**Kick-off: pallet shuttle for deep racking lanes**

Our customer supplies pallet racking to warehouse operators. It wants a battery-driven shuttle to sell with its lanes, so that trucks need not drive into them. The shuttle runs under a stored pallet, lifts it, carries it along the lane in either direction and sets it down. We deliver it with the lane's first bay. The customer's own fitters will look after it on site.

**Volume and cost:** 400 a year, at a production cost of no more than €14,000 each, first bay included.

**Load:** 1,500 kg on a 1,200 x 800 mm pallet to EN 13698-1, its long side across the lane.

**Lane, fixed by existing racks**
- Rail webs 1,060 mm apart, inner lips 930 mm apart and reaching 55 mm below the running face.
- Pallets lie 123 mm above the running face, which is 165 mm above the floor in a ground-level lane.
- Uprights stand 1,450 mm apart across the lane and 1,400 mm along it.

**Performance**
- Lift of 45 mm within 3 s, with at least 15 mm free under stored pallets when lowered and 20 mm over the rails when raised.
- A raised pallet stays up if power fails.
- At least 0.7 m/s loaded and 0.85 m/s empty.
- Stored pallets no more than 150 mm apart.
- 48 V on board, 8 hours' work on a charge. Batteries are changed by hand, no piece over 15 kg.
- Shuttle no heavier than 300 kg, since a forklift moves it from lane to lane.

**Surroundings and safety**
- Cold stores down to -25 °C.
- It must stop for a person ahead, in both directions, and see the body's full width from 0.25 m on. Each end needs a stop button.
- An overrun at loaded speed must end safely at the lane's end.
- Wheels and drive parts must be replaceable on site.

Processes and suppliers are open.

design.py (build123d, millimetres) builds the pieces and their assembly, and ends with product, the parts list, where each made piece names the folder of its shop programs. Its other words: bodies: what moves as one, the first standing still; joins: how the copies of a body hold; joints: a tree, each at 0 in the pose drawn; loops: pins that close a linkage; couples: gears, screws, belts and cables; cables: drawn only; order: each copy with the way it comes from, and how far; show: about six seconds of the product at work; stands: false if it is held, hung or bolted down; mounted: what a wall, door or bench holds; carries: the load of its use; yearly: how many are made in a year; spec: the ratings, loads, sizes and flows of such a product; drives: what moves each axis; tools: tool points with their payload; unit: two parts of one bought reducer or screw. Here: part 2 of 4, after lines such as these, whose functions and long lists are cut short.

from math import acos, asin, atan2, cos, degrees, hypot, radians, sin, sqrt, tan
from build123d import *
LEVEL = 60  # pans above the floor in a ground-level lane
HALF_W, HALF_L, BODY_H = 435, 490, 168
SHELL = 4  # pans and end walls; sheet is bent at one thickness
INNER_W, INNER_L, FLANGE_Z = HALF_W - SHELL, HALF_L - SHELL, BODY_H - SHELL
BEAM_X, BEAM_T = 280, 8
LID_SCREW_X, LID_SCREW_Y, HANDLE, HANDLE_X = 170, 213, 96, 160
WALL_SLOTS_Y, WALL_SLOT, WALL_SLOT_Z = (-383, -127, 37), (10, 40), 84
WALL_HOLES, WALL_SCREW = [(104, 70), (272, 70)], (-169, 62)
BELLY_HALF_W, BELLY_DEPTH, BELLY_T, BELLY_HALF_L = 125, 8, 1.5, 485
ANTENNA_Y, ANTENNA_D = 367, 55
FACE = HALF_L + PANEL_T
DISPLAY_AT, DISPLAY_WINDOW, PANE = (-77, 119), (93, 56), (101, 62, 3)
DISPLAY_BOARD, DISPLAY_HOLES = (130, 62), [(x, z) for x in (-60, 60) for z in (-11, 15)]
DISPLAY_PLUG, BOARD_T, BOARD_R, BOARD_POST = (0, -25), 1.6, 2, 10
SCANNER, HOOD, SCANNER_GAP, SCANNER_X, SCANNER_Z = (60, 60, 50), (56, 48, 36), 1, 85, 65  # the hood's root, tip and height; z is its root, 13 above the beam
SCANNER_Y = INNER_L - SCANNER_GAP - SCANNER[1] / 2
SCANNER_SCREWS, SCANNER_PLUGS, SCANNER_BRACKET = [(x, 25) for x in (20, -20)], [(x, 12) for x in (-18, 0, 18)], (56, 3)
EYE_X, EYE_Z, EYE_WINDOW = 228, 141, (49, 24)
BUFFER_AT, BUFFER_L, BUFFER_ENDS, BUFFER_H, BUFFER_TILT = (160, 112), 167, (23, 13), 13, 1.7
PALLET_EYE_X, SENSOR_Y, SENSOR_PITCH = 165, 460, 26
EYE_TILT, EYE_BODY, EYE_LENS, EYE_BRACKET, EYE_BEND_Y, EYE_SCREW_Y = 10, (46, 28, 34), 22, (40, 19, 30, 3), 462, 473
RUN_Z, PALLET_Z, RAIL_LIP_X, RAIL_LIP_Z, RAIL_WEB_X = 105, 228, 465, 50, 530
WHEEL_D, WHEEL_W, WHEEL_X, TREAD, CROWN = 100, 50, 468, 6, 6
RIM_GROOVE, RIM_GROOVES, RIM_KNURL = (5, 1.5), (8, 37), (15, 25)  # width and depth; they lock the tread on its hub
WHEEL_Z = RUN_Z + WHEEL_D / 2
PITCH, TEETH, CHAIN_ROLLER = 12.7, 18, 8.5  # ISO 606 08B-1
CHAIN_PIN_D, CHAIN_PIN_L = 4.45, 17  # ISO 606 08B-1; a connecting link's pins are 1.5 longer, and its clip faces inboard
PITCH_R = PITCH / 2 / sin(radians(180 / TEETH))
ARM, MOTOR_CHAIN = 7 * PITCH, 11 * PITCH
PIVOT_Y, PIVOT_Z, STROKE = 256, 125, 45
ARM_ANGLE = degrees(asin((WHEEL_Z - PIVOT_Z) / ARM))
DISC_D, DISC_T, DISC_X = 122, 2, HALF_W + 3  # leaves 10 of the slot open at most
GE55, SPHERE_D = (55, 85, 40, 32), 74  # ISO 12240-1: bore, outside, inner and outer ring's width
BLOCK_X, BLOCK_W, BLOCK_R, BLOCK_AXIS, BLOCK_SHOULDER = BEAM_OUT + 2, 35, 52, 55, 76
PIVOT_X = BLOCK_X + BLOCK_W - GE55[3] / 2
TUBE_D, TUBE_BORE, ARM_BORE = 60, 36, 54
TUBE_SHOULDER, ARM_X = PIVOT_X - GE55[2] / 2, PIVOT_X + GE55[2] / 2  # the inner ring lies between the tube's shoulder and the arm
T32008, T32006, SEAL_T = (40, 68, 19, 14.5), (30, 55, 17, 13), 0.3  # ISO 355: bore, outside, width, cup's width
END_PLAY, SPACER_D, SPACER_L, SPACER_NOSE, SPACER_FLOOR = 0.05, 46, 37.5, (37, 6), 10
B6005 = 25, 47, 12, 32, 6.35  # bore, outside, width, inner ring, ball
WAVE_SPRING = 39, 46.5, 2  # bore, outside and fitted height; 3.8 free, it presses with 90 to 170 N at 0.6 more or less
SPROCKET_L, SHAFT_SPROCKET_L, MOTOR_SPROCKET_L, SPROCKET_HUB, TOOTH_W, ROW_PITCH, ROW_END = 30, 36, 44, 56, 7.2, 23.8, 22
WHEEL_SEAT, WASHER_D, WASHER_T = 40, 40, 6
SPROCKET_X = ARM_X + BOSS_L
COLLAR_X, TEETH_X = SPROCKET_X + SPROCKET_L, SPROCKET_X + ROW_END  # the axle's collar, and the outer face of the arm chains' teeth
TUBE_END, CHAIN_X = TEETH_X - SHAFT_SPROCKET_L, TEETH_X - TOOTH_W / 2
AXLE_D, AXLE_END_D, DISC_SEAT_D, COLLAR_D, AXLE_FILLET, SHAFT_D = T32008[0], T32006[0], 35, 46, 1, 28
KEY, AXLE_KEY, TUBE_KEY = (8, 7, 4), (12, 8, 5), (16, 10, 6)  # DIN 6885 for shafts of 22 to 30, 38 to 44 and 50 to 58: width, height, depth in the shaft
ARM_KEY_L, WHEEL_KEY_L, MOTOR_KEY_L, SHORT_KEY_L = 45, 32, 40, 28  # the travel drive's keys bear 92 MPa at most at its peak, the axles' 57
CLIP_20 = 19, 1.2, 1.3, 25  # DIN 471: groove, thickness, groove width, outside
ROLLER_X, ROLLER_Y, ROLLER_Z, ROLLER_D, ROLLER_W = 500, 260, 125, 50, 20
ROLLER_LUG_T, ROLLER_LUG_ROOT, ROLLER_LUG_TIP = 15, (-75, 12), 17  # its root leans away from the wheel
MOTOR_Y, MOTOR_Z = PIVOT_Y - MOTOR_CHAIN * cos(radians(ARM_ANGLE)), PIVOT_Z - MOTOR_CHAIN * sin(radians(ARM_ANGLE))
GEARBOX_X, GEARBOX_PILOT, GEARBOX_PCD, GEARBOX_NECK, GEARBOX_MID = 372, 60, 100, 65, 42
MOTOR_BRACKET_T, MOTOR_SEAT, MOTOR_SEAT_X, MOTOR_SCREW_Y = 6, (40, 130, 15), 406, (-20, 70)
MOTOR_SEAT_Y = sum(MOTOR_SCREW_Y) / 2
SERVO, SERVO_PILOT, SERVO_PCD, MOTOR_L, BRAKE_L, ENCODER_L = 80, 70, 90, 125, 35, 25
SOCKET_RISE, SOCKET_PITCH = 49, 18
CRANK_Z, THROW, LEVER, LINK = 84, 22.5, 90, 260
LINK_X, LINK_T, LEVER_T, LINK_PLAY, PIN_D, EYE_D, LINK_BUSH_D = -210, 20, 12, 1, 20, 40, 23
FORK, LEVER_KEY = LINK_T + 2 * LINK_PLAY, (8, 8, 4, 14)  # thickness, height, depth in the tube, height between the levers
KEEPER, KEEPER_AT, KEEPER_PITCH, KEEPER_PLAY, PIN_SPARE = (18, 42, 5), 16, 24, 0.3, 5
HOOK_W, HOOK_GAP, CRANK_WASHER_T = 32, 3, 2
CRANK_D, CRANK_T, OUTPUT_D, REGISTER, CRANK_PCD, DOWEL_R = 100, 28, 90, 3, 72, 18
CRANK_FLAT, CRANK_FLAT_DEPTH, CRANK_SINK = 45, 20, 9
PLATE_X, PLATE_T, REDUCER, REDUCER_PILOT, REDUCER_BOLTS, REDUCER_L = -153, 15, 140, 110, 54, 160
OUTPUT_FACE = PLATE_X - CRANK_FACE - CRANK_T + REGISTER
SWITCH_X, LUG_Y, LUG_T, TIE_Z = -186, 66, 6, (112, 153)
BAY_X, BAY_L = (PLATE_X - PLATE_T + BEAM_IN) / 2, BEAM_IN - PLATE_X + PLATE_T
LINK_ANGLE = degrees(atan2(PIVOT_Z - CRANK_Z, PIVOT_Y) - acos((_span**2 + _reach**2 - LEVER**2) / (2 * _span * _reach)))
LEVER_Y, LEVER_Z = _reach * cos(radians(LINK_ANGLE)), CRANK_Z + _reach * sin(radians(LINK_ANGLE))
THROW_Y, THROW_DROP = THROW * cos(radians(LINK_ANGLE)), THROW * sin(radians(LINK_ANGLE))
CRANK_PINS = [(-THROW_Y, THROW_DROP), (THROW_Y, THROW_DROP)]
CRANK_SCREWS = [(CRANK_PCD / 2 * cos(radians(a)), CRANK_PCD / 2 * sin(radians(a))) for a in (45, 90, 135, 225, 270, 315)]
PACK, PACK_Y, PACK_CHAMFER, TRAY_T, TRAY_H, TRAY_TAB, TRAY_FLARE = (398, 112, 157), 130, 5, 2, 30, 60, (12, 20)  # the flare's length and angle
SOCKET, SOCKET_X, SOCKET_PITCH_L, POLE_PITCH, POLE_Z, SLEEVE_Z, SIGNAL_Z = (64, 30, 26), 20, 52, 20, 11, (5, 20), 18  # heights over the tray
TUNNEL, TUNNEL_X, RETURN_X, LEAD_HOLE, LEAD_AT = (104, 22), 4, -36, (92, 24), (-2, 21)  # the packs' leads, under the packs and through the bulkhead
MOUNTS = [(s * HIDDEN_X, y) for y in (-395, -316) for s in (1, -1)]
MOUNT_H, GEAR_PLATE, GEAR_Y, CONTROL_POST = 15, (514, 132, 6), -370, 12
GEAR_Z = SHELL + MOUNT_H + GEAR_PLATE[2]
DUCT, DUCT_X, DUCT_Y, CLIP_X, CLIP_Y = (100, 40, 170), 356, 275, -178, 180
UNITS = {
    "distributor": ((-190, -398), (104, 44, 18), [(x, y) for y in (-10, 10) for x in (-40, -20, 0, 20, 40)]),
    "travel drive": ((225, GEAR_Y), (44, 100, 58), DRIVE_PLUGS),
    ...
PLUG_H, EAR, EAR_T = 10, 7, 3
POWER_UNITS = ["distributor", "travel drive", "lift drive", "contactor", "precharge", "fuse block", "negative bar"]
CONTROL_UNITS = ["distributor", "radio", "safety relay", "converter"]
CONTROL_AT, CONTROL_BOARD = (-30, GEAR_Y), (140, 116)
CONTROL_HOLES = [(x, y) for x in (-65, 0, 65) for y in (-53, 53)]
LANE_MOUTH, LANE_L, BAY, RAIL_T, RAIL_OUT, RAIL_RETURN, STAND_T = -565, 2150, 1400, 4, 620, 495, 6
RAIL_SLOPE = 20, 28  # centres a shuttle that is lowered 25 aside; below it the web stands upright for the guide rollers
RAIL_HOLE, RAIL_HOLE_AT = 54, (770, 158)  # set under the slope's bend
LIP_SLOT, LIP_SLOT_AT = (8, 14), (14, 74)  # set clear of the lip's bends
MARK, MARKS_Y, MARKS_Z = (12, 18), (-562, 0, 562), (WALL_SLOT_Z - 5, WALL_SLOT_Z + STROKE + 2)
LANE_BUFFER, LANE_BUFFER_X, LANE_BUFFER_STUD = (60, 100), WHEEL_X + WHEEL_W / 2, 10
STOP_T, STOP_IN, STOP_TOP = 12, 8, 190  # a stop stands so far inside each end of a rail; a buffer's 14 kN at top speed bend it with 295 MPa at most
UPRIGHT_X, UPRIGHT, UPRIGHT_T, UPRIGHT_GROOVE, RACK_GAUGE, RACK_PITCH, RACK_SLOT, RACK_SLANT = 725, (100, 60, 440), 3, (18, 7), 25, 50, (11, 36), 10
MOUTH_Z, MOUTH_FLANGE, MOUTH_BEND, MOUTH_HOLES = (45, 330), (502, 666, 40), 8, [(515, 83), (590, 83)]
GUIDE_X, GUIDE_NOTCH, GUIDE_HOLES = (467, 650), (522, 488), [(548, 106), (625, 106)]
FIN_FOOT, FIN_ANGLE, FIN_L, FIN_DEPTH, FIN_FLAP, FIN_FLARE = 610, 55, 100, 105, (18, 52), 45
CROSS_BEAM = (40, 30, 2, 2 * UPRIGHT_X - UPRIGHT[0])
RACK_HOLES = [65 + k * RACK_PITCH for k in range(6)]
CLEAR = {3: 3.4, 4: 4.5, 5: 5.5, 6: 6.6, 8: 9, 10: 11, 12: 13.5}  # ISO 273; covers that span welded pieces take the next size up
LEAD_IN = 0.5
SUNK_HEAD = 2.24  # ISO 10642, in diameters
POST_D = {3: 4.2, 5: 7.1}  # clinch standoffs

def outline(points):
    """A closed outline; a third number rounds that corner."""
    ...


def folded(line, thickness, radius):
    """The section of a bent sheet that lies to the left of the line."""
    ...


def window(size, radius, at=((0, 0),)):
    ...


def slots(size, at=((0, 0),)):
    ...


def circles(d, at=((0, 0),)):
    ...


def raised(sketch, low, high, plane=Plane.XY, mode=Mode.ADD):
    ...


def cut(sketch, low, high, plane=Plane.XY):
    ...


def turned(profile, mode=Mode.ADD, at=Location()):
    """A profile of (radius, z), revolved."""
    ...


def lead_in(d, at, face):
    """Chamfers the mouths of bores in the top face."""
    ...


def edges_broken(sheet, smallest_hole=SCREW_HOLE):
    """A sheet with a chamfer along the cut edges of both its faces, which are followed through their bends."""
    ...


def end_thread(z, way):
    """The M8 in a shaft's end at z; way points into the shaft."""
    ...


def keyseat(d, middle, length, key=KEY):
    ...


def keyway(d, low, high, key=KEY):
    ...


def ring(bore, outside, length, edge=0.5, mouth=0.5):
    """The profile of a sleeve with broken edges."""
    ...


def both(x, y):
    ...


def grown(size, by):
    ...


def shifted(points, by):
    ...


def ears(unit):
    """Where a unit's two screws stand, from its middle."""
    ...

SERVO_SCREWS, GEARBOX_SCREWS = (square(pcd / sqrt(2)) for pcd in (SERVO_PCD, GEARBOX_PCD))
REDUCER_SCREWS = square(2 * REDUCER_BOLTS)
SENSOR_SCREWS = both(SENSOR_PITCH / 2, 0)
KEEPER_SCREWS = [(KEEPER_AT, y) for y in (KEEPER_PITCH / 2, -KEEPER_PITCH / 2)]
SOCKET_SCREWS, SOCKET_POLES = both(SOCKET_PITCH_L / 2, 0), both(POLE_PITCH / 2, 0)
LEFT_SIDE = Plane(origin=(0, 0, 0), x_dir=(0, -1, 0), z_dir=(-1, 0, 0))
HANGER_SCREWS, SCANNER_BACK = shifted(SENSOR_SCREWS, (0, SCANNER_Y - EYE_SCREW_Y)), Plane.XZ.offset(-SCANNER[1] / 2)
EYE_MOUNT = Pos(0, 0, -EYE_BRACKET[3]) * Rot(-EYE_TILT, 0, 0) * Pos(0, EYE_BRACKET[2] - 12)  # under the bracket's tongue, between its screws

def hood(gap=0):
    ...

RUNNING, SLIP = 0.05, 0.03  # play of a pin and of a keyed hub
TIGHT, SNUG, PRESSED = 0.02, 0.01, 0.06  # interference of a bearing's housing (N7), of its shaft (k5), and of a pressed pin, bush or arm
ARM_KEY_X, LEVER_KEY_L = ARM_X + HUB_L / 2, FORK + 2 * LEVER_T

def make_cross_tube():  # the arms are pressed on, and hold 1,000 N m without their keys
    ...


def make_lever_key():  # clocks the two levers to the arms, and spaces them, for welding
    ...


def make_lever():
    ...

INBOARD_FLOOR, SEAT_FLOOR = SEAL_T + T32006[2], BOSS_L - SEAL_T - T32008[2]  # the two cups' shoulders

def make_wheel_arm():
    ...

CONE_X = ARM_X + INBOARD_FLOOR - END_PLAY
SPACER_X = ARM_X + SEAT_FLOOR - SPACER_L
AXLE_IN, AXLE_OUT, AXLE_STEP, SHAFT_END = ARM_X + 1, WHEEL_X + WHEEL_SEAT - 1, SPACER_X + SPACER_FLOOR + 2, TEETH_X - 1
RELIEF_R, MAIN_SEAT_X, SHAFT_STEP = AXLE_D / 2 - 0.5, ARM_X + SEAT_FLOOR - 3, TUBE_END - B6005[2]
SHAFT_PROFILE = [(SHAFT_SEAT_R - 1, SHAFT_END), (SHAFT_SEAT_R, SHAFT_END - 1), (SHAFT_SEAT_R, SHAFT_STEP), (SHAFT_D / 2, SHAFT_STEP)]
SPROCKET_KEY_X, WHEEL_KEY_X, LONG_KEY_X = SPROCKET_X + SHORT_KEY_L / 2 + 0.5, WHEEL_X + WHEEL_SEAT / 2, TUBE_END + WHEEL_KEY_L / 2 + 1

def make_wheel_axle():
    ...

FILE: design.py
def make_drive_shaft():
    with BuildPart() as part:
        turned([(0, SHAFT_END), *SHAFT_PROFILE, *[(r, -z) for r, z in reversed(SHAFT_PROFILE)], (0, -SHAFT_END)])
        for s in (1, -1):
            end_thread(s * SHAFT_END, -s)
            keyseat(B6005[0], s * LONG_KEY_X, WHEEL_KEY_L)
    return part.part


SPACER_OUTSIDE = [(SPACER_NOSE[0] / 2 - 0.3, 0), (SPACER_NOSE[0] / 2, 0.3), (SPACER_NOSE[0] / 2, SPACER_NOSE[1]), (SPACER_D / 2 - 0.5, SPACER_NOSE[1]),
                  (SPACER_D / 2, SPACER_NOSE[1] + 0.5), (SPACER_D / 2, SPACER_L - 0.3), (SPACER_D / 2 - 0.3, SPACER_L)]
SPACER_INSIDE = [(AXLE_D / 2 + 0.6, SPACER_L), (AXLE_D / 2 + 0.1, SPACER_L - 0.5), (AXLE_D / 2 + 0.1, SPACER_FLOOR), (AXLE_END_D / 2 + 0.6, SPACER_FLOOR),
                 (AXLE_END_D / 2 + 0.1, SPACER_FLOOR - 0.5), (AXLE_END_D / 2 + 0.1, 0.5), (AXLE_END_D / 2 + 0.6, 0)]
AXLE_SPACER = ring(AXLE_D + 0.1, COLLAR_D + 2, SPROCKET_L, mouth=AXLE_FILLET)
WHEEL_SPACER = ring(DISC_SEAT_D + 0.1, DISC_SEAT_D + 8, WHEEL_X - DISC_X - DISC_T)
END_WASHER = [(CLEAR[8] / 2, 0), (WASHER_D / 2 - 0.5, 0), (WASHER_D / 2, 0.5), (WASHER_D / 2, WASHER_T - 0.5), (WASHER_D / 2 - 0.5, WASHER_T),
              (SUNK_HEAD * 4, WASHER_T), (CLEAR[8] / 2, WASHER_T - SUNK_HEAD * 4 + CLEAR[8] / 2)]
HUB_R, HUB_BORE, HUB_RECESS = WHEEL_D / 2 - TREAD, AXLE_END_D, 56
WHEEL_HUB = [(HUB_BORE / 2 + 1, 0), (HUB_R, 0), (HUB_R, WHEEL_W), (HUB_RECESS / 2 + 1, WHEEL_W), (HUB_RECESS / 2, WHEEL_W - 1),
             (HUB_RECESS / 2, WHEEL_SEAT), (HUB_BORE / 2, WHEEL_SEAT), (HUB_BORE / 2, 1)]
RIM_RIBS = [[(HUB_R - RIM_GROOVE[1], z), (HUB_R, z), (HUB_R, z + RIM_GROOVE[0]), (HUB_R - RIM_GROOVE[1], z + RIM_GROOVE[0])] for z in RIM_GROOVES]


def revolved(profile):
    with BuildPart() as part:
        turned(profile)
    return part.part


def make_bearing_spacer():  # reaches over the axle's step from cone to cone; its nose clears the inboard cage
    return revolved(SPACER_OUTSIDE + SPACER_INSIDE)


def make_axle_spacer():  # stands for the sprocket on the front axles
    return revolved(AXLE_SPACER)


def make_wheel_spacer():
    return revolved(WHEEL_SPACER)


def make_guard_disc():  # rides up and down the axle's slot
    with BuildPart() as part:
        raised(circles(DISC_D), 0, DISC_T)
        cut(circles(DISC_SEAT_D + 1), 0, DISC_T)
    return part.part


def make_end_washer():
    return revolved(END_WASHER)


def make_wheel_hub():
    with BuildPart() as part:
        turned(WHEEL_HUB)
        for groove in RIM_RIBS:
            turned(groove, Mode.SUBTRACT)
        keyway(AXLE_END_D, 0, WHEEL_SEAT)
    return part.part


def make_tyre():
    flank = (WHEEL_W - CROWN) / 2
    edge = WHEEL_D / 2 - flank * tan(radians(0.6))
    with BuildPart() as part:
        turned([(HUB_R, 0), (edge, 0, 2), (WHEEL_D / 2, flank), (WHEEL_D / 2, flank + CROWN), (edge, WHEEL_W, 2), (HUB_R, WHEEL_W)])
        for rib in RIM_RIBS:
            turned(rib)
    return part.part


def make_motor_bracket():
    foot, leg = SHELL + MOTOR_SEAT[2], (GEARBOX_X, GEARBOX_X + MOTOR_BRACKET_T, Plane.YZ)
    front, back, top, toe = MOTOR_SEAT_Y - MOTOR_SEAT[1] / 2, MOTOR_Y + 50, MOTOR_Z + 50, MOTOR_SEAT_X + MOTOR_SEAT[0] / 2
    with BuildPart() as part:
        raised(folded([(GEARBOX_X, top), (GEARBOX_X, foot), (toe, foot)], MOTOR_BRACKET_T, 8), -back, -front, Plane.XZ)
        side = [(front, foot), (back, foot), (back, top, 8), (MOTOR_Y - 50, top, 20), (front, foot + 40, 20)]
        raised(outline(side), GEARBOX_X, toe, Plane.YZ, Mode.INTERSECT)
        cut(circles(GEARBOX_PILOT + 0.3, [(MOTOR_Y, MOTOR_Z)]), *leg)
        cut(circles(CLEAR[8], shifted(GEARBOX_SCREWS, (MOTOR_Y, MOTOR_Z))), *leg)
        cut(slots((CLEAR[10], 22), [(MOTOR_SEAT_X, y) for y in MOTOR_SCREW_Y]), foot, foot + MOTOR_BRACKET_T)  # to tension the chain
    return part.part


# Lift linkage

CRANK_PROFILE = [(0, REGISTER), (OUTPUT_D / 2 + 0.01, REGISTER), (OUTPUT_D / 2 + 0.01, 0.5), (OUTPUT_D / 2 + 0.51, 0), (CRANK_D / 2 - 0.5, 0), (CRANK_D / 2, 0.5),
                 (CRANK_D / 2, CRANK_T - 0.5), (CRANK_D / 2 - 0.5, CRANK_T), (0, CRANK_T)]
PIN_SEAT_D, PIN_SEAT_L, PIN_RUN_D = PIN_D + PRESSED, CRANK_T - REGISTER, PIN_D - RUNNING
CRANK_PIN_GROOVE, PIN_TIP = PIN_SEAT_L + FORK + CRANK_WASHER_T, 4
FORK_FACE, SLOT_FLOOR, SLOT_W, SLOT_R = FORK / 2 + LEVER_T, KEEPER_AT - KEEPER[0] / 2 - KEEPER_PLAY, KEEPER[2] + KEEPER_PLAY, 0.5
LEVER_PIN_ENDS = -FORK_FACE - PIN_SPARE, FORK_FACE + KEEPER[2] + PIN_SPARE


def make_crank():
    with BuildPart() as part:
        turned(CRANK_PROFILE)
        cut(circles(PIN_D, CRANK_PINS), 0, CRANK_T)
        lead_in(PIN_D, CRANK_PINS, CRANK_T)
        cut(circles(8, [(0, DOWEL_R)]), 0, CRANK_T)
        cut(circles(CLEAR[8], CRANK_SCREWS), 0, CRANK_T)
        cut(circles(14, CRANK_SCREWS), CRANK_T - CRANK_SINK, CRANK_T)
        flat = [(CRANK_FLAT, -CRANK_D / 2), (CRANK_D, -CRANK_D / 2), (CRANK_D, CRANK_D / 2), (CRANK_FLAT, CRANK_D / 2)]
        cut(outline(flat), CRANK_T - CRANK_FLAT_DEPTH, CRANK_T)  # the two lift switches read this flat
    return part.part


def pin_tip(groove):
    d, (bottom, _, width, _) = PIN_RUN_D, CLIP_20
    end = groove + width + PIN_TIP
    return [(d / 2, groove), (bottom / 2, groove), (bottom / 2, groove + width), (d / 2, groove + width), (d / 2, end - 1), (d / 2 - 1, end), (0, end)]


def make_crank_pin():
    seat = [(0, 0), (PIN_SEAT_D / 2 - 1, 0), (PIN_SEAT_D / 2, 1), (PIN_SEAT_D / 2, PIN_SEAT_L), (PIN_RUN_D / 2, PIN_SEAT_L)]
    return revolved(seat + pin_tip(CRANK_PIN_GROOVE))


def make_lever_pin():
    (low, high), r = LEVER_PIN_ENDS, PIN_RUN_D / 2
    with BuildPart() as part:
        turned([(0, low), (r - 1, low), (r, low + 1), (r, high - 1), (r - 1, high), (0, high)])
        cut(window((PIN_D, SLOT_W), SLOT_R, [(SLOT_FLOOR + PIN_D / 2, FORK_FACE + KEEPER[2] / 2)]), -PIN_D, PIN_D, Plane.XZ)
    return part.part


def make_pin_keeper():  # lies in the pin's slot, and keeps it from sliding and turning
    with BuildPart() as part:
        raised(window(KEEPER, 3, [(KEEPER_AT, 0)]), 0, KEEPER[2])
        cut(circles(CLEAR[6], KEEPER_SCREWS), 0, KEEPER[2])
    return part.part


def link(over):
    """At the top of the stroke each link is hooked round the other's eye, which then lies `over` above its line."""
    other, room = sqrt((2 * THROW_Y) ** 2 - over**2), EYE_D / 2 + HOOK_GAP
    outer = over + room + HOOK_W

    def flank(eye, way):
        """The hook's inner edge is in tension, and runs from the eye into the throat on their common tangent."""
        a = atan2(-over, eye - other) + way * acos((room + EYE_D / 2) / hypot(eye - other, over))
        return [(eye - EYE_D / 2 * cos(a), -EYE_D / 2 * sin(a)), (other + room * cos(a), over + room * sin(a))]

    with BuildPart() as part:
        with BuildSketch():
            add(outline([(-EYE_D / 2 + 1, 0), (-4, outer, 40), (other + 45, outer, 100), (LINK, 14), *flank(LINK, 1), (other, over), *flank(0, -1)[::-1]]))
            add(circles(2 * room, [(other, over)]), mode=Mode.SUBTRACT)
            add(circles(EYE_D, [(0, 0), (LINK, 0)]))
            add(circles(LINK_BUSH_D, [(0, 0), (LINK, 0)]), mode=Mode.SUBTRACT)
        extrude(amount=LINK_T)
        lead_in(LINK_BUSH_D, [(0, 0), (LINK, 0)], LINK_T)
    return part.part


def make_rear_link():
    return link(9)


def make_front_link():
    return link(-8)


# Electrical plates and boards

def gear_plate(units, posts=()):
    with BuildPart() as part:
        raised(window(GEAR_PLATE, 6, [(0, GEAR_Y)]), 0, GEAR_PLATE[2])
        cut(circles(CLEAR[5], MOUNTS), 0, GEAR_PLATE[2])
        cut(circles(4, [p for unit in units for p in shifted(ears(unit), UNITS[unit][0])]), 0, GEAR_PLATE[2])  # M4
        if posts:
            cut(circles(POST_D[3], posts), 0, GEAR_PLATE[2])
    return part.part


def make_power_plate():
    return gear_plate(POWER_UNITS)


def make_control_plate():
    return gear_plate(CONTROL_UNITS, shifted(CONTROL_HOLES, CONTROL_AT))


def board(size, holes):
    with BuildPart() as part:
        raised(window(size, BOARD_R), 0, BOARD_T)
        cut(circles(3.2, holes), 0, BOARD_T)
    return part.part


def make_control_board():
    return board(CONTROL_BOARD, CONTROL_HOLES)


def make_display_board():
    return board(DISPLAY_BOARD, DISPLAY_HOLES)


# The first bay of the rack's lane, which the shuttle runs in

RAIL_LINE = [(RAIL_OUT, PALLET_Z), (RAIL_WEB_X + RAIL_SLOPE[0], PALLET_Z), (RAIL_WEB_X, PALLET_Z - RAIL_SLOPE[1]), (RAIL_WEB_X, RUN_Z),
             (RAIL_LIP_X, RUN_Z), (RAIL_LIP_X, RAIL_LIP_Z), (RAIL_RETURN, RAIL_LIP_Z)]
UPRIGHT_LINE = [(-UPRIGHT[0] / 2, UPRIGHT[1]), (-UPRIGHT[0] / 2, 0), (-UPRIGHT_GROOVE[0] / 2, 0), (0, UPRIGHT_GROOVE[1]),
                (UPRIGHT_GROOVE[0] / 2, 0), (UPRIGHT[0] / 2, 0), (UPRIGHT[0] / 2, UPRIGHT[1])]
UPRIGHT_HOLES, UPRIGHT_SLOTS = ([p for z in heights for p in both(RACK_GAUGE, z)] for heights in (RACK_HOLES[::2], (RACK_HOLES[0] - RACK_PITCH, *RACK_HOLES[1::2])))
GUIDE_LINE = [(0, 92), (0, 124), (-55, 152), (-55, 203), (-9, PALLET_Z - 4)]
STOP_EDGE = RAIL_LIP_X + 7
BRACKET_EDGE, BRACKET_HOLES, BUFFER_SEAT = UPRIGHT_X - 10, RACK_HOLES[:3:2], [(LANE_BUFFER_X, WHEEL_Z)]
FIN_TOP = FIN_FOOT + (MOUTH_Z[1] - PALLET_Z) / tan(radians(FIN_ANGLE))


def rail_sheet():
    lip, web = [(x, x + RAIL_T, Plane.YZ) for x in (RAIL_LIP_X, RAIL_WEB_X)]
    with BuildPart() as part:
        raised(folded(RAIL_LINE, RAIL_T, RAIL_T), -LANE_L / 2, LANE_L / 2, Plane.XZ)
        cut(slots(LIP_SLOT, both(LANE_L / 2 - LIP_SLOT_AT[0], LIP_SLOT_AT[1])), *lip)
        cut(circles(RAIL_HOLE, [(LANE_L / 2 - RAIL_HOLE_AT[0], RAIL_HOLE_AT[1])]), *web)
        for wall, z in zip((lip, web), MARKS_Z):
            cut(window(MARK, 3, [(y, z) for y in MARKS_Y]), *wall)
    return part.part


def make_rail():
    return edges_broken(rail_sheet())


def make_upright():  # cut off above the lane
    with BuildPart() as part:
        raised(folded(UPRIGHT_LINE, UPRIGHT_T, UPRIGHT_T), -LEVEL, UPRIGHT[2] - LEVEL)
        cut(circles(CLEAR[10], UPRIGHT_HOLES), -UPRIGHT_T, 0, Plane.XZ)
        for x, z in UPRIGHT_SLOTS:
            cut(Pos(x, z) * Rot(0, 0, -RACK_SLANT * x / RACK_GAUGE) * slots(RACK_SLOT), -UPRIGHT_T, 0, Plane.XZ)
    return part.part


def handed(shape, side, plane=Plane.YZ):
    """The right one as it is, or the left one."""
    with BuildPart() as part:
        add(shape)
        if side < 0:
            mirror(about=plane, mode=Mode.REPLACE)
    return part.part


def mouth_plate(side):
    (low, high), (start, end, depth), face = MOUTH_Z, MOUTH_FLANGE, (0, STAND_T, Plane.XZ)
    edge = [(STOP_EDGE, low, 3), (BRACKET_EDGE, low, 5), (BRACKET_EDGE, high, 8), (FIN_TOP, high, 5), (FIN_FOOT, PALLET_Z)]
    with BuildPart() as part:
        raised(outline(edge + RAIL_LINE[1:3] + [(*RAIL_LINE[3], RAIL_T), (STOP_EDGE, RUN_Z)]), *face)
        cut(window((end - start + 2 * STAND_T, 2 * (MOUTH_BEND + 2 * STAND_T)), 2, [((start + end) / 2, low)]), *face)  # relief beside the flange
        raised(folded([(-STAND_T, low + 4 * STAND_T), (-STAND_T, low), (depth - STAND_T, low)], STAND_T, MOUTH_BEND), start, end, Plane.YZ)
        cut(circles(CLEAR[10], [(UPRIGHT_X - RACK_GAUGE, z) for z in RACK_HOLES] + MOUTH_HOLES), *face)
        cut(circles(CLEAR[8], GUIDE_HOLES), *face)
    return handed(part.part, side)


def make_mouth_plate():
    return mouth_plate(1)


def make_left_mouth_plate():
    return mouth_plate(-1)


def entry_guide(side):
    """Its nose stands further in than its top and its foot."""
    (top, foot), low, high = GUIDE_NOTCH, GUIDE_LINE[2][1] + 6, GUIDE_LINE[3][1] - 6
    with BuildPart() as part:
        raised(folded(GUIDE_LINE, SHELL, SHELL), *GUIDE_X, Plane.YZ)
        for x, z, beyond in ((top, high, PALLET_Z), (foot, low, 0)):
            cut(outline([(GUIDE_X[0], z), (x, z), (x, beyond), (GUIDE_X[0], beyond)]), 0, SHELL - GUIDE_LINE[2][0], Plane.XZ)
        cut(circles(CLEAR[8], GUIDE_HOLES), 0, SHELL, Plane.XZ)
    return handed(part.part, side)


def make_entry_guide():
    return entry_guide(1)


def make_left_entry_guide():
    return entry_guide(-1)


def pallet_guide(side):
    """The fin on the mouth plate's slope; x runs up the slope, y into the lane, and the flap flares toward the aisle."""
    narrow, wide = FIN_FLAP
    flap = Plane(Rot(FIN_FLARE, 0, 0))
    with BuildPart() as part:
        raised(folded([(-wide * cos(radians(FIN_FLARE)), -wide * sin(radians(FIN_FLARE))), (0, 0), (FIN_DEPTH, 0)], SHELL, SHELL), 0, FIN_L, Plane.YZ)
        cut(outline([(FIN_L, 25), (FIN_L, FIN_DEPTH), (FIN_L / 2, FIN_DEPTH)]), 0, SHELL)
        cut(outline([(FIN_L, -narrow), (FIN_L / 3, -wide), (FIN_L, -wide)]), 0, SHELL, flap)
        cut(outline([(0, -narrow), (0, -wide), (FIN_L / 4, -wide)]), 0, SHELL, flap)
    return handed(part.part, side)


def make_pallet_guide():
    return pallet_guide(1)


def make_left_pallet_guide():
    return pallet_guide(-1)


def make_rail_bracket():
    behind, post, beam = RAIL_WEB_X + RAIL_T, UPRIGHT_X - UPRIGHT[0] / 2, CROSS_BEAM[1] - LEVEL
    with BuildPart() as part:
        edge = [(RAIL_LIP_X + 5, RAIL_LIP_Z), (behind, RAIL_LIP_Z), (behind, 196), (behind + RAIL_SLOPE[0] + 2, PALLET_Z - RAIL_T), (598, PALLET_Z - RAIL_T),
                (post, 135, 5), (post, 185, 5), (BRACKET_EDGE, 185, 8), (BRACKET_EDGE, 40, 8), (post, 40, 5), (post, 60, 5), (642, 60, 10), (557, beam), (RAIL_LIP_X + 5, beam)]
        raised(outline(edge), -STAND_T / 2, STAND_T / 2, Plane.XZ)
        cut(circles(CLEAR[10], [(UPRIGHT_X - RACK_GAUGE, z) for z in BRACKET_HOLES] + [(576, 200)]), -STAND_T, STAND_T, Plane.XZ)
    return part.part


def make_cross_beam():
    width, height, wall, length = CROSS_BEAM
    with BuildPart() as part:
        raised(window((width, height), 2 * wall), -length / 2, length / 2, Plane.YZ)
        cut(window((width - 2 * wall, height - 2 * wall), wall), -length / 2, length / 2, Plane.YZ)
    return part.part


def make_end_stop():  # welded on both faces to the web and the running face
    with BuildPart() as part:
        raised(outline([(STOP_EDGE, RUN_Z), (RAIL_WEB_X, RUN_Z, RAIL_T + 1), (RAIL_WEB_X, STOP_TOP), (STOP_EDGE, STOP_TOP, 12)]), -STOP_T / 2, STOP_T / 2, Plane.XZ)
        cut(circles(8, BUFFER_SEAT), -STOP_T, STOP_T, Plane.XZ)  # M8
    return part.part


# Bought parts

def hex_socket(across, low, high):
    with BuildSketch() as sketch:
        RegularPolygon(across / 2, 6, major_radius=False)
    cut(sketch.sketch, low, high)


def cap_screw(d, length):  # ISO 4762
    head, key = {4: (7, 3), 6: (10, 5), 8: (13, 6), 10: (16, 8), 12: (18, 10)}[d]
    with BuildPart() as part:
        turned([(0, -length), (d / 2, -length), (d / 2, 0), (head / 2, 0), (head / 2, 0.9 * d), (head / 2 - 0.1 * d, d), (0, d)])
        hex_socket(key, d / 2, d)
    return part.part


def button_screw(d, length):  # ISO 7380
    head, key = {3: (5.7, 2), 4: (7.6, 2.5), 5: (9.5, 3), 6: (10.5, 4), 8: (14, 5)}[d]
    with BuildPart() as part:
        turned([(0, -length), (d / 2, -length), (d / 2, 0), (head / 2, 0), (head / 2, 0.55 * d, 0.45 * d), (0, 0.55 * d)])
        hex_socket(key, 0.1 * d, d)
    return part.part


def make_panel_screw():  # ISO 7380-2 M4 x 8
    with BuildPart() as part:
        add(button_screw(4, 8))
        raised(circles(9.4), 0, 0.4)
    return part.part


def make_lid_screw():  # DIN 464 M5 x 10
    return revolved([(0, -10), (2.5, -10), (2.5, 0), (5, 0), (5, 7.5), (10, 7.5, 0.5), (10, 11.5, 0.5), (0, 11.5)])


def sunk_screw(d, length):  # ISO 10642
    head = SUNK_HEAD * d / 2
    with BuildPart() as part:
        turned([(0, -length), (d / 2, -length), (d / 2, d / 2 - head), (head, 0), (0, 0)])
        hex_socket({4: 2.5, 6: 4, 8: 5}[d], -0.45 * d, 0)
    return part.part


def sleeve(bore, outside, length):
    return revolved([(bore / 2, 0), (outside / 2, 0), (outside / 2, length), (bore / 2, length)])


def ball_row(size, play=0, mode=Mode.ADD):
    with Locations((0, 0, size[2] / 2)):
        Torus((size[0] + size[1]) / 4, size[4] / 2 + play, mode=mode)


def inner_ring(size):
    """With its balls and cage."""
    with BuildPart() as part:
        turned(ring(size[0], size[3], size[2], 0.4, 0.4))
        ball_row(size)
    return part.part


def outer_ring(size):
    with BuildPart() as part:
        turned(ring(size[3] + 0.1, size[1], size[2], 0.4, 0.4))
        ball_row(size, 0.05, Mode.SUBTRACT)
    return part.part


def taper_cup(size):
    """Its thick end, which lies on the housing's shoulder, is at z = 0."""
    b, width = size[1] / 2, size[3]
    return revolved([(b - 5.5, 0), (b - 1, 0), (b, 1), (b, width), (b - 2, width)])


def taper_cone(size):
    """With its rollers and cage."""
    a, b, width, cup = size[0] / 2, size[1] / 2, *size[2:]
    return revolved([(a + 1, 0), (b - 5.55, 0), (b - 2.05, cup), ((a + b) / 2, cup + 1.5), ((a + b) / 2, width), (a + 1, width), (a, width - 1), (a, 1)])


def nilos_ring(size):
    """Clamped on the cone's back; its rim runs on the cup's face."""
    a, b, width, cup = size[0] / 2, size[1] / 2, *size[2:]
    line = [(b - 1.5, cup + 0.05), (b - 1.5, width - 2), ((a + b) / 2 + 1, width), (a + 0.05, width)]
    return revolved(line + [(r + SEAL_T * (0 < k), z + SEAL_T * (k < 3)) for k, (r, z) in enumerate(reversed(line))])


def hex_nut(d, across, height):  # ISO 4032 and ISO 4035
    with BuildPart() as part:
        with BuildSketch():
            RegularPolygon(across / 2, 6, major_radius=False)
            Circle(d / 2, mode=Mode.SUBTRACT)
        extrude(amount=height)
    return part.part


def key_bar(length, key=KEY):  # DIN 6885 A
    with BuildPart() as part:
        raised(slots((key[0], length)), 0, key[1], Plane.YZ)
    return part.part


def circlip(size):  # DIN 471
    groove, thickness, _, outside = size
    with BuildPart() as part:
        with BuildSketch():
            Circle(outside / 2)
            add(circles(6, [(-outside / 2 + 0.5, y) for y in (4, -4)]))
            Circle(groove / 2, mode=Mode.SUBTRACT)
            add(window((outside, 3), 0.5, [(-outside / 2, 0)]), mode=Mode.SUBTRACT)
        extrude(amount=thickness)
    return part.part


def make_pivot_bush():
    with BuildPart() as part:
        turned(shifted(ring(GE55[0], GE55[1], GE55[3], 1), (0, -GE55[3] / 2)))
        Sphere(SPHERE_D / 2 + 0.03, mode=Mode.SUBTRACT)
    return part.part


def make_pivot_race():
    with BuildPart() as part:
        turned(shifted(ring(GE55[0], GE55[1], GE55[2]), (0, -GE55[2] / 2)))
        Sphere(SPHERE_D / 2, mode=Mode.INTERSECT)
    return part.part


def make_link_bush():  # rolled and split, it takes the eye's size and keeps its wall: 0.04 of play on the pin once it is pressed in
    return revolved(ring(PIN_D + RUNNING, LINK_BUSH_D + PRESSED, LINK_T, mouth=0.3))


def sprocket(bore, length, rows, mouth=LEAD_IN, key=KEY, tail=0):
    """rows: the middle of each row of teeth. The hub's nose at z = 0 touches only a bearing's inner ring; a tail of the same diameter clears the side wall."""
    seat, flare = CHAIN_ROLLER / 2 + 0.1, radians(25)
    foot, tip = (-seat * sin(flare), seat * cos(flare)), (-seat * sin(flare) + 6 * cos(flare), seat * cos(flare) + 6 * sin(flare))
    r, nose = (bore + SLIP) / 2, 0.62 * bore
    with BuildPart() as part:
        with BuildSketch(*[Plane.XY.offset(z - TOOTH_W / 2) for z in rows]):
            Circle(PITCH_R + 2.2)
            with PolarLocations(PITCH_R, TEETH, start_angle=90):
                Circle(seat, mode=Mode.SUBTRACT)
                Polygon((foot[0], -foot[1]), (tip[0], -tip[1]), tip, foot, align=None, mode=Mode.SUBTRACT)
        extrude(amount=TOOTH_W)
        raised(circles(2 * nose), 0, length)
        raised(circles(SPROCKET_HUB), 1, length - tail)
        turned([(0, 0), (r + LEAD_IN, 0), (r, LEAD_IN), (r, length - mouth), (r + mouth, length), (0, length)], Mode.SUBTRACT)
        keyway(bore, 0, length, key)
    return part.part


def chain(centres):
    pitches, half = round(centres / PITCH), TEETH // 2
    wrap = [(PITCH_R * sin(radians(180 * k / half)), -PITCH_R * cos(radians(180 * k / half))) for k in range(half)]
    side = [(k * PITCH, -PITCH_R) for k in range(pitches)] + shifted(wrap, (centres, 0))
    pins = side + [(centres - x, -y) for x, y in side]
    with BuildPart() as part:
        for first, (low, high) in enumerate(((3.9, 5.5), (5.5, 7.1))):
            with BuildSketch(Plane.XY.offset(low), Plane.XY.offset(-high)):
                for a, b in zip(pins[first::2], (pins[1:] + pins[:1])[first::2]):
                    with Locations(Pos((a[0] + b[0]) / 2, (a[1] + b[1]) / 2) * Rot(0, 0, degrees(atan2(b[1] - a[1], b[0] - a[0])))):
                        SlotCenterToCenter(PITCH, 11.5 - first)
            extrude(amount=high - low)
        raised(circles(CHAIN_ROLLER, pins), -3.9, 3.9)
        raised(circles(CHAIN_PIN_D, pins), -CHAIN_PIN_L / 2, CHAIN_PIN_L / 2)
    return part.part


def make_guide_roller():
    return revolved([(8.05, 1), (ROLLER_D / 2, 1, 2), (ROLLER_D / 2, ROLLER_W + 1, 2), (8.05, ROLLER_W + 1), (8.05, 15.1), (12.1, 15.1), (12.1, 6.9), (8.05, 6.9)])


def make_roller_race():
    return revolved([(5.05, 0), (8, 0), (8, 7), (12, 7), (12, 15), (8, 15), (8, ROLLER_W + 2), (5.05, ROLLER_W + 2)])


def servo_section():
    """Relieved at the corners, for the flange screws."""
    with BuildSketch() as sketch:
        RectangleRounded(SERVO, 48, 3)
        RectangleRounded(48, SERVO, 3)
        Circle(38)
    return sketch.sketch

def servo_socket(x, tail, d):
    """An angled socket on top that faces the motor's tail."""
    raised(window((d, 22), 2, [(x, SOCKET_RISE - 11)]), tail + 6, tail + 20)
    raised(circles(d, [(x, SOCKET_RISE)]), tail, tail + 20)


def make_servo_stator():
    with BuildPart() as part:
        raised(window((SERVO, SERVO), 6), -10, 0)
        raised(circles(SERVO_PILOT), 0, 3)
        raised(servo_section(), -MOTOR_L, -10)
        servo_socket(0, -MOTOR_L + 2, 16)
        cut(circles(CLEAR[6], SERVO_SCREWS), -10, 0)
        cut(circles(20.05), -MOTOR_L, 3)
        cut(circles(43), -MOTOR_L + 11.9, -17.9)
    return part.part


def make_servo_rotor():
    with BuildPart() as part:
        raised(circles(20), -MOTOR_L - BRAKE_L - 12, 4)
        raised(circles(42), -MOTOR_L + 12, -18)
        raised(circles(19), 4, 35)
        raised(slots((6, 24), [(0, 21)]), 6, 12, Plane.YZ)
    return part.part


def make_servo_brake():
    with BuildPart() as part:
        raised(servo_section(), -BRAKE_L, 0)
        servo_socket(SOCKET_PITCH, -BRAKE_L + 2, 11)
        cut(circles(20.2), -BRAKE_L, 0)
    return part.part


def make_servo_encoder():
    with BuildPart() as part:
        turned([(0, -13), (10.1, -13), (10.1, 0), (36, 0), (36, -ENCODER_L, 4), (0, -ENCODER_L)])
        servo_socket(-SOCKET_PITCH, -ENCODER_L + 2, 12)
    return part.part


INPUT_SLEEVE = [(0, 49), (17, 49), (17, 30), (20, 30), (20, 20), (17, 20), (17, 4), (0, 4)]
INPUT_ROOM = [(0, 50), (17.05, 50), (17.05, 30.1), (20.1, 30.1), (20.1, 19.9), (17.05, 19.9), (17.05, 3.5), (SERVO_PILOT / 2, 3.5), (SERVO_PILOT / 2, 0), (0, 0)]
TRAVEL_MOTOR_FACE = Plane(origin=(-GEARBOX_NECK, 0, -GEARBOX_MID), x_dir=(0, 0, -1), z_dir=(1, 0, 0))
LIFT_MOTOR_FACE = Plane.XY.offset(-REDUCER_L)


def make_input_sleeve():
    with BuildPart() as part:
        turned(INPUT_SLEEVE)
        cut(circles(19), 4, 37)
        cut(outline([(0, -3), (12.3, -3), (12.3, 3), (0, 3)]), 4, 37)
    return part.part


def make_travel_gearbox():
    with BuildPart() as part:
        raised(window((100, 100), 10), -2 * GEARBOX_MID + 2, 0)
        raised(circles(GEARBOX_PILOT), 0, 5)
        raised(window((SERVO, SERVO), 6), 0, GEARBOX_NECK - 40, TRAVEL_MOTOR_FACE)
        turned([(0, 5), (15.03, 5), (15.03, -61.9), (40, -61.9), (40, -72.1), (0, -72.1)], Mode.SUBTRACT)
        turned(INPUT_ROOM, Mode.SUBTRACT, TRAVEL_MOTOR_FACE.location)
        cut(circles(6, SERVO_SCREWS), 0, 14, TRAVEL_MOTOR_FACE)
        cut(circles(8, GEARBOX_SCREWS), -18, 0)
    return part.part


OUTPUT_SHOULDER = GEARBOX_X + MOTOR_BRACKET_T + 1
OUTPUT_END, MOTOR_KEY_X = OUTPUT_SHOULDER + MOTOR_SPROCKET_L, OUTPUT_SHOULDER + MOTOR_KEY_L / 2 + 1


def make_travel_output():
    shoulder, end = OUTPUT_SHOULDER - GEARBOX_X, OUTPUT_END - 1 - GEARBOX_X
    with BuildPart() as part:
        turned([(0, -72), (39, -72), (39, -62), (15, -62), (15, shoulder), (12.5, shoulder), (12.5, end), (0, end)])
        keyseat(25, MOTOR_KEY_X - GEARBOX_X, MOTOR_KEY_L)
        end_thread(end, -1)
    return part.part


CARRIER = [(OUTPUT_D / 2, -20), (55, -20), (55, -45), (30, -45), (30, 56 - REDUCER_L), (17, 56 - REDUCER_L), (17, 49.5 - REDUCER_L)]


def make_lift_gearbox():
    with BuildPart() as part:
        raised(window((REDUCER, REDUCER), 8), -15, 0)
        turned([(0, 10), (REDUCER_PILOT / 2 - 1, 10), (REDUCER_PILOT / 2, 9), (REDUCER_PILOT / 2, -15), (65, -15), (65, -85), (58, -90), (58, 25 - REDUCER_L), (0, 25 - REDUCER_L)])
        raised(window((SERVO, SERVO), 6), 0, 25, LIFT_MOTOR_FACE)
        turned([(0, 10), (OUTPUT_D / 2 + 0.03, 10), (OUTPUT_D / 2 + 0.03, -19.9), (55.1, -19.9), (55.1, -45.1), (30.1, -45.1),
                (30.1, 55.9 - REDUCER_L), (17.05, 55.9 - REDUCER_L), (17.05, 49 - REDUCER_L), (0, 49 - REDUCER_L)], Mode.SUBTRACT)
        turned(INPUT_ROOM, Mode.SUBTRACT, LIFT_MOTOR_FACE.location)
        cut(circles(6, SERVO_SCREWS), 0, 14, LIFT_MOTOR_FACE)
        cut(circles(CLEAR[10], REDUCER_SCREWS), -15, 0)
    return part.part


def make_lift_output():
    with BuildPart() as part:
        turned([(0, OUTPUT_FACE), (OUTPUT_D / 2 - 0.5, OUTPUT_FACE), (OUTPUT_D / 2, OUTPUT_FACE - 0.5), *CARRIER, (0, CARRIER[-1][1])])
        cut(circles(8, CRANK_SCREWS), OUTPUT_FACE - 18, OUTPUT_FACE)
        cut(circles(8, [(0, DOWEL_R)]), OUTPUT_FACE - 10, OUTPUT_FACE)
    return part.part


def make_dowel():  # ISO 2338 8 x 20
    return revolved([(0, 0), (3.2, 0), (4, 0.8), (4, 19.2), (3.2, 20), (0, 20)])


def make_handle():
    with BuildPart() as part:
        with BuildLine(Plane.YZ) as bow:
            FilletPolyline((-HANDLE / 2, 0), (-HANDLE / 2, 25), (HANDLE / 2, 25), (HANDLE / 2, 0), radius=12)
        sweep(circles(10, [(0, -HANDLE / 2)]), bow.wire())
        cut(circles(5, [(0, HANDLE / 2), (0, -HANDLE / 2)]), 0, 10)
    return part.part


def make_battery():
    """Its two pins stand deep in a recess. The wrong way round, it stays on the socket's closed top."""
    at, roof = (SOCKET_X - BAY_X, 0), SOCKET[2] + 3
    with BuildPart() as part:
        raised(window(PACK, 6), 0, PACK[2])
        chamfer(part.edges().group_by(Axis.Z)[0], PACK_CHAMFER)
        cut(window((TUNNEL[0], 2 * TUNNEL[1]), 3, [(TUNNEL_X - BAY_X, 0)]), -PACK[1], PACK[1], Plane.XZ)
        cut(window(grown(SOCKET, 6), 6, [at]), 0, roof)
        raised(circles(6, shifted(SOCKET_POLES, at)), SLEEVE_Z[0] + 4, roof)
        cut(window((130, 70), 10), PACK[2] - 32, PACK[2])
        raised(window((16, 10), 4, [(0, PACK[2] - 6)]), -65, 65, Plane.YZ)  # handle
    return part.part


POLE_PLACES = [Pos(*pole) * Rot(0, 0, turn) for pole, turn in zip(SOCKET_POLES, (0, 180))]  # the plus lead leaves to the front, the minus lead to the rear


def make_battery_socket():
    """Closed below and all round; the sleeves end 6 under its top, where no finger or screw gets at them."""
    with BuildPart() as part:
        raised(window(SOCKET, 3), 0, SOCKET[2])
        chamfer(part.edges().group_by(Axis.Z)[-1], 2)
        cut(circles(4, SOCKET_SCREWS), 0, 8)
        cut(circles(8, SOCKET_POLES), *SLEEVE_Z)
        cut(circles(6.6, SOCKET_POLES), SLEEVE_Z[1], SOCKET[2])
        for pole in POLE_PLACES:
            cut(circles(7.5, [(0, POLE_Z)]), 0, SOCKET[1] / 2, Plane(pole * Plane.XZ.location))
    return part.part


def make_battery_contact():
    with BuildPart() as part:
        raised(circles(8), *SLEEVE_Z)
        raised(circles(7.5, [(0, POLE_Z)]), 0, SOCKET[1] / 4, Plane.XZ)  # crimp barrel
        cut(circles(6), SLEEVE_Z[0] + 2, SLEEVE_Z[1])
    return part.part


def unit_case(unit, fins=0):
    """A unit on its foot, with its plugs on top."""
    _, size, plugs = UNITS[unit]
    (x, y), _ = ears(unit)
    with BuildPart() as part:
        raised(window(size, 3), 0, size[2])
        raised(window((2 * x + 10, 16) if x else (16, 2 * y + 10), 3), 0, EAR_T)
        cut(circles(CLEAR[4], ears(unit)), 0, EAR_T)
        raised(circles(11, plugs), size[2], size[2] + PLUG_H)
        if fins:
            cut(window((10, 3), 1, [(-size[0] / 2, 10 + 7 * k) for k in range(fins)]), -size[1] / 2, size[1] / 2, Plane.XZ)
    return part.part


def make_rangefinder():
    """The safety laser scanner, head down, with its plugs on top."""
    with BuildPart() as part:
        raised(window(SCANNER, 4), 0, SCANNER[2])
        turned(hood())
        raised(circles(11, SCANNER_PLUGS), SCANNER[2], SCANNER[2] + PLUG_H)
        cut(circles(4, SCANNER_SCREWS), 0, 8, SCANNER_BACK)
    return part.part


def make_photo_sensor():
    """Screwed to the back of the wall that it looks through."""
    with BuildPart() as part:
        raised(window((38, 22), 2), -22, 0)
        raised(circles(8), 0, 2)
        raised(circles(9, [(0, -11)]), -19, 0, Plane.XZ)
        cut(circles(4, SENSOR_SCREWS), -8, 0)
    return part.part


EYE_FRONT, EYE_PLUG = -17, (9, 15)  # from its screws: the lens's face; the plug's depth and its end


def make_distance_sensor():
    with BuildPart() as part:
        raised(window(EYE_BODY, 3, [(0, EYE_FRONT + EYE_BODY[1] / 2)]), -EYE_BODY[2], 0)
        raised(circles(9, [(0, -EYE_PLUG[0])]), -EYE_PLUG[1], 0, Plane.XZ)
        cut(circles(4, SENSOR_SCREWS), -8, 0)
    return part.part


def make_distance_lens():
    with BuildPart() as part:
        raised(window((24, 12), 3, [(0, -EYE_LENS)]), -EYE_FRONT, 1.5 - EYE_FRONT, Plane.XZ)
    return part.part


def make_lane_buffer():
    d, length = LANE_BUFFER
    return revolved([(0, -LANE_BUFFER_STUD), (4, -LANE_BUFFER_STUD), (4, 0), (d / 2, 0), (d / 2, length, 4), (0, length)])


def make_lift_switch():
    return revolved([(0, 0), (6, 0), (6, 45), (4.5, 45), (4.5, 55), (0, 55)])


PANEL_DEVICE = [(11, 0), (11, -22), (9, -22), (9, -34), (4.5, -34), (4.5, -42), (0, -42)]


def make_button():
    return revolved([(0, 2.5), (9.5, 2.5, 1), (9.5, 1), (10.5, 1), (10.5, 3), (13.5, 3), (15, 1.5), (15, 0), *PANEL_DEVICE])


def make_lamp():
    return revolved([(0, 5), (12.5, 5, 4), (12.5, 0), *PANEL_DEVICE])


def make_antenna():
    with BuildPart() as part:
        turned([(0, 0.5), (14, 0.5), (15, 3), (ANTENNA_D / 2, 3, 2), (ANTENNA_D / 2, 0), (15, 0), (15, -10), (8, -10), (8, -20), (0, -20)])
        raised(circles(6, [(0, -15.5)]), 0, 14, Plane.XZ)
    return part.part


def make_rubber_mount():
    with BuildPart() as part:
        raised(circles(15), 0, MOUNT_H)
        raised(circles(4), -6, 0)
        cut(circles(4), MOUNT_H - 5, MOUNT_H)
    return part.part


def make_cable_duct():
    width, height, length = DUCT
    with BuildPart() as part:
        raised(window((width, height), 2, [(0, height / 2)]), -length / 2, length / 2, Plane.XZ)
        cut(window((width - 3, height - 3), 0.5, [(0, height / 2)]), -length / 2, length / 2, Plane.XZ)
    return part.part


def make_cable_clip():
    reach = PLATE_X - PLATE_T - CLIP_X
    with BuildPart() as part:
        raised(window((16, 16), 2), 0, 2)
        raised(outline([(-4, 2), (4, 2), (4, reach + 4, 3), (-4, reach + 4, 3)]), -4, 4, Plane.YZ)
        cut(circles(4, [(0, reach)]), -4, 4, Plane.YZ)
    return part.part


def grommet(hole, plate=BEAM_T):
    with BuildPart() as part:
        raised(window(hole, 10), -plate / 2, plate / 2)
        for low in (-plate / 2 - 2, plate / 2):
            raised(window(grown(hole, 6), 13), low, low + 2)
        cut(window(grown(hole, -4), 8), -plate, plate)
    return part.part


# Places

SHUTTLE, FLIP, ABOUT = Pos(0, 0, LEVEL), Rot(180, 0, 0), Rot(0, 0, 180)
ENDS = FRONT, REAR = SHUTTLE, SHUTTLE * ABOUT
FACES = [end * Plane.XZ.location for end in ENDS]
ACROSS = SHUTTLE * Plane.YZ.location
CORNERS = [(1, 1), (1, -1), (-1, 1), (-1, -1)]  # (end, side): rear right, rear left, front right, front left
PIVOTS = [SHUTTLE * Plane((0, e * PIVOT_Y, PIVOT_Z), (0, e * cos(radians(ARM_ANGLE)), sin(radians(ARM_ANGLE))), (s, 0, 0)).location for e, s in CORNERS]
AXLES = [pivot * Pos(ARM, 0) for pivot in PIVOTS]
BLOCKS = [SHUTTLE * Plane((s * BLOCK_X, e * PIVOT_Y, PIVOT_Z), (0, s, 0), (s, 0, 0)).location for e, s in CORNERS]
LEVERS = [SHUTTLE * Plane((LINK_X, e * PIVOT_Y, PIVOT_Z), (0, e * (LEVER_Y - PIVOT_Y), LEVER_Z - PIVOT_Z), (-e, 0, 0)).location for e in (1, -1)]
LEVER_PLATES = [lever * Pos(0, 0, z) for lever, e in zip(LEVERS, (1, -1)) for z in (FORK / 2, -FORK / 2 - LEVER_T)[::e]]  # of each pair, the left one first
LEVER_KEYS = [pivot * Plane((TUBE_D / 2 - LEVER_KEY[2], -LEVER_KEY[0] / 2, LINK_X), (0, 0, 1), (0, 1, 0)).location for pivot in PIVOTS[::2]]
LEVER_PINS = [SHUTTLE * Plane((LINK_X, e * LEVER_Y, LEVER_Z), (0, e * (PIVOT_Y - LEVER_Y), PIVOT_Z - LEVER_Z), (1, 0, 0)).location for e in (1, -1)]
LINKS = [SHUTTLE * Plane((LINK_X - LINK_T / 2, e * THROW_Y, CRANK_Z + THROW_DROP), (0, e * cos(radians(LINK_ANGLE)), sin(radians(LINK_ANGLE))), (1, 0, 0)).location for e in (1, -1)]
SEATS = [(SHUTTLE if s > 0 else REAR) * Pos(0, e * s * PIVOT_Y) for e, s in CORNERS]
ROLLER_LUGS = [SHUTTLE * Plane((0, e * ROLLER_Y, ROLLER_Z - ROLLER_LUG_T / 2), (s, 0, 0), (0, 0, e * s)).location for e, s in CORNERS]
ROLLERS = [SHUTTLE * Pos(s * ROLLER_X, e * ROLLER_Y, ROLLER_Z) for e, s in CORNERS]
GEARBOX = ACROSS * Pos(MOTOR_Y, MOTOR_Z, GEARBOX_X)
OUTPUT = PIVOTS[0] * Pos(-MOTOR_CHAIN, 0)
LIFT = SHUTTLE * Pos(PLATE_X, 0, CRANK_Z) * LEFT_SIDE.location
CRANK = LIFT * Pos(0, 0, OUTPUT_FACE - REGISTER)
TRAVEL_MOTOR, LIFT_MOTOR = GEARBOX * TRAVEL_MOTOR_FACE.location, LIFT * LIFT_MOTOR_FACE.location
SWITCHES = [SHUTTLE * Plane((SWITCH_X, 0, CRANK_Z), (1, 0, 0), (0, e, 0)).location for e in (-1, 1)]
PACKS = [SHUTTLE * Pos(BAY_X, e * PACK_Y, SHELL) for e in (-1, 1)]
SOCKETS = [SHUTTLE * Pos(SOCKET_X, e * PACK_Y, SHELL + TRAY_T) for e in (-1, 1)]
BUFFERS = [face * Pos(s * BUFFER_AT[0], BUFFER_AT[1], FACE) * Rot(0, 0, BUFFER_TILT if s > 0 else 180 - BUFFER_TILT) for face in FACES for s in (1, -1)]
DISPLAYS = [face * Pos(*DISPLAY_AT, HALF_L - BOARD_POST - BOARD_T) for face in FACES]
PALLET_EYES = [end * Pos(s * PALLET_EYE_X, -SENSOR_Y, FLANGE_Z) for end in ENDS for s in (1, -1)]
RAIL_EYES = [SHUTTLE * LEFT_SIDE.location * Pos(-y, WALL_SLOT_Z, INNER_W) for y in WALL_SLOTS_Y[1:]]
WALL_SCREWS = [SHUTTLE * Plane((s * HALF_W, *WALL_SCREW), (0, s, 0), (s, 0, 0)).location for s in (1, -1)]
EYE_BRACKETS = [end * Pos(s * EYE_X, -EYE_BEND_Y, FLANGE_Z) for end in ENDS for s in (1, -1)]
DISTANCE_EYES = [bracket * EYE_MOUNT for bracket in EYE_BRACKETS]
SCANNERS = [end * Pos(SCANNER_X, -SCANNER_Y, SCANNER_Z) for end in ENDS]
CONTROL = REAR * Pos(*CONTROL_AT, GEAR_Z - GEAR_PLATE[2] + CONTROL_POST)
ANTENNA = SHUTTLE * Pos(0, ANTENNA_Y, -BELLY_DEPTH) * Rot(0, 180, 0)
RACK_BOLTS = [SHUTTLE * Pos(s * (UPRIGHT_X - RACK_GAUGE), LANE_MOUTH + y, z) * Plane.XZ.location
              for y, heights in ((0, RACK_HOLES[::4]), (BAY, BRACKET_HOLES)) for z in heights for s in (1, -1)]
MOUTH = SHUTTLE * Pos(0, LANE_MOUTH)
FINS = [MOUTH * Pos(s * FIN_FOOT, -STAND_T - SHELL, PALLET_Z) * Rot(0, -s * FIN_ANGLE, 0) * Pos(s * 2 * SHELL, 0) for s in (1, -1)]
LANE_BUFFERS = [MOUTH * Pos(s * LANE_BUFFER_X, y, WHEEL_Z) * Rot(turn, 0, 0) for y, turn in ((STOP_IN + STOP_T, -90), (LANE_L - STOP_IN - STOP_T, 90)) for s in (1, -1)]
FITTED = [(FRONT, unit) for unit in POWER_UNITS] + [(REAR, unit) for unit in CONTROL_UNITS]
# Shaft ends under an end washer: four wheels, four axles inboard, the drive shaft right and left, the gearbox
SHAFT_ENDS = ([axle * Pos(0, 0, WHEEL_X + WHEEL_SEAT) for axle in AXLES] + [axle * Pos(0, 0, ARM_X - END_PLAY) * FLIP for axle in AXLES]
              + [pivot * Pos(0, 0, TEETH_X) for pivot in PIVOTS[:2]] + [OUTPUT * Pos(0, 0, OUTPUT_END)])


def up(z):
    return Pos(0, 0, z)


def spread(part, places, spots=((0, 0),), z=0, turn=Location()):
    """Copies of a piece at the same spots in each place."""
    return [place * Pos(*spot, z) * turn * part for place in places for spot in spots]


def across_lane(y):
    """Right and left, so far from the lane's mouth."""
    return [MOUTH * Pos(0, y) * turn for turn in (Rot(), ABOUT)]


def on_plate(end, unit):
    return end * Pos(*UNITS[unit][0], GEAR_Z)


def key_at(place, d, z, key=KEY):
    return place * Pos(d / 2 - key[2], 0, z)


if __name__ == "__main__":
    assembly = Compound(children=[
        *spread(make_cross_tube(), PIVOTS[::2]),  # Cross tube
        *spread(make_lever_key(), LEVER_KEYS),  # Lever key
        *spread(make_lever(), LEVER_PLATES),  # Lever
        *spread(make_pivot_race(), PIVOTS, z=PIVOT_X),  # Pivot race
        *spread(make_wheel_arm(), PIVOTS, z=ARM_X),  # Wheel arm
        *spread(key_bar(ARM_KEY_L, TUBE_KEY), [key_at(pivot, ARM_BORE, ARM_KEY_X, TUBE_KEY) for pivot in PIVOTS]),  # Arm key
        *spread(taper_cup(T32008), AXLES, z=ARM_X + SEAT_FLOOR),  # Main bearing
        *spread(taper_cone(T32008), AXLES, z=ARM_X + SEAT_FLOOR),  # Main bearing race
        *spread(nilos_ring(T32008), AXLES, z=ARM_X + SEAT_FLOOR),  # Main seal
        *spread(taper_cup(T32006), AXLES, z=ARM_X + INBOARD_FLOOR, turn=FLIP),  # Inboard bearing
        *spread(taper_cone(T32006), AXLES, z=CONE_X, turn=FLIP),  # Inboard bearing race
        *spread(nilos_ring(T32006), AXLES, z=CONE_X, turn=FLIP),  # Inboard seal
        *spread(make_bearing_spacer(), AXLES, z=SPACER_X),  # Bearing spacer
        *spread(sleeve(AXLE_END_D + 0.1, SPACER_NOSE[0], SPACER_X - CONE_X), AXLES, z=CONE_X),  # Shim pack
        *spread(make_wheel_axle(), AXLES),  # Wheel axle
        *spread(sprocket(AXLE_D, SPROCKET_L, [CHAIN_X - SPROCKET_X], AXLE_FILLET, AXLE_KEY, tail=2), AXLES[:2], z=SPROCKET_X),  # Axle sprocket
        *spread(make_axle_spacer(), AXLES[2:], z=SPROCKET_X),  # Axle spacer
        *spread(make_guard_disc(), AXLES, z=DISC_X),  # Guard disc
        *spread(make_wheel_spacer(), AXLES, z=DISC_X + DISC_T),  # Wheel spacer
        *spread(make_wheel_hub(), AXLES, z=WHEEL_X),  # Wheel hub
        *spread(make_tyre(), AXLES, z=WHEEL_X),  # Tyre
        PIVOTS[0] * make_drive_shaft(),  # Drive shaft-1
        *spread(outer_ring(B6005), PIVOTS[:2], z=TUBE_END - B6005[2]),  # Shaft bearing
        *spread(inner_ring(B6005), PIVOTS[:2], z=TUBE_END - B6005[2]),  # Shaft bearing race
        PIVOTS[1] * up(SHAFT_STEP - WAVE_SPRING[2]) * sleeve(*WAVE_SPRING),  # Wave spring-1
        PIVOTS[0] * up(TUBE_END) * sprocket(B6005[0], SHAFT_SPROCKET_L, [CHAIN_X - TUBE_END, CHAIN_X - ROW_PITCH - TUBE_END]),  # Double sprocket-1
        PIVOTS[1] * up(TUBE_END) * sprocket(B6005[0], SHAFT_SPROCKET_L, [CHAIN_X - TUBE_END]),  # Sprocket-1
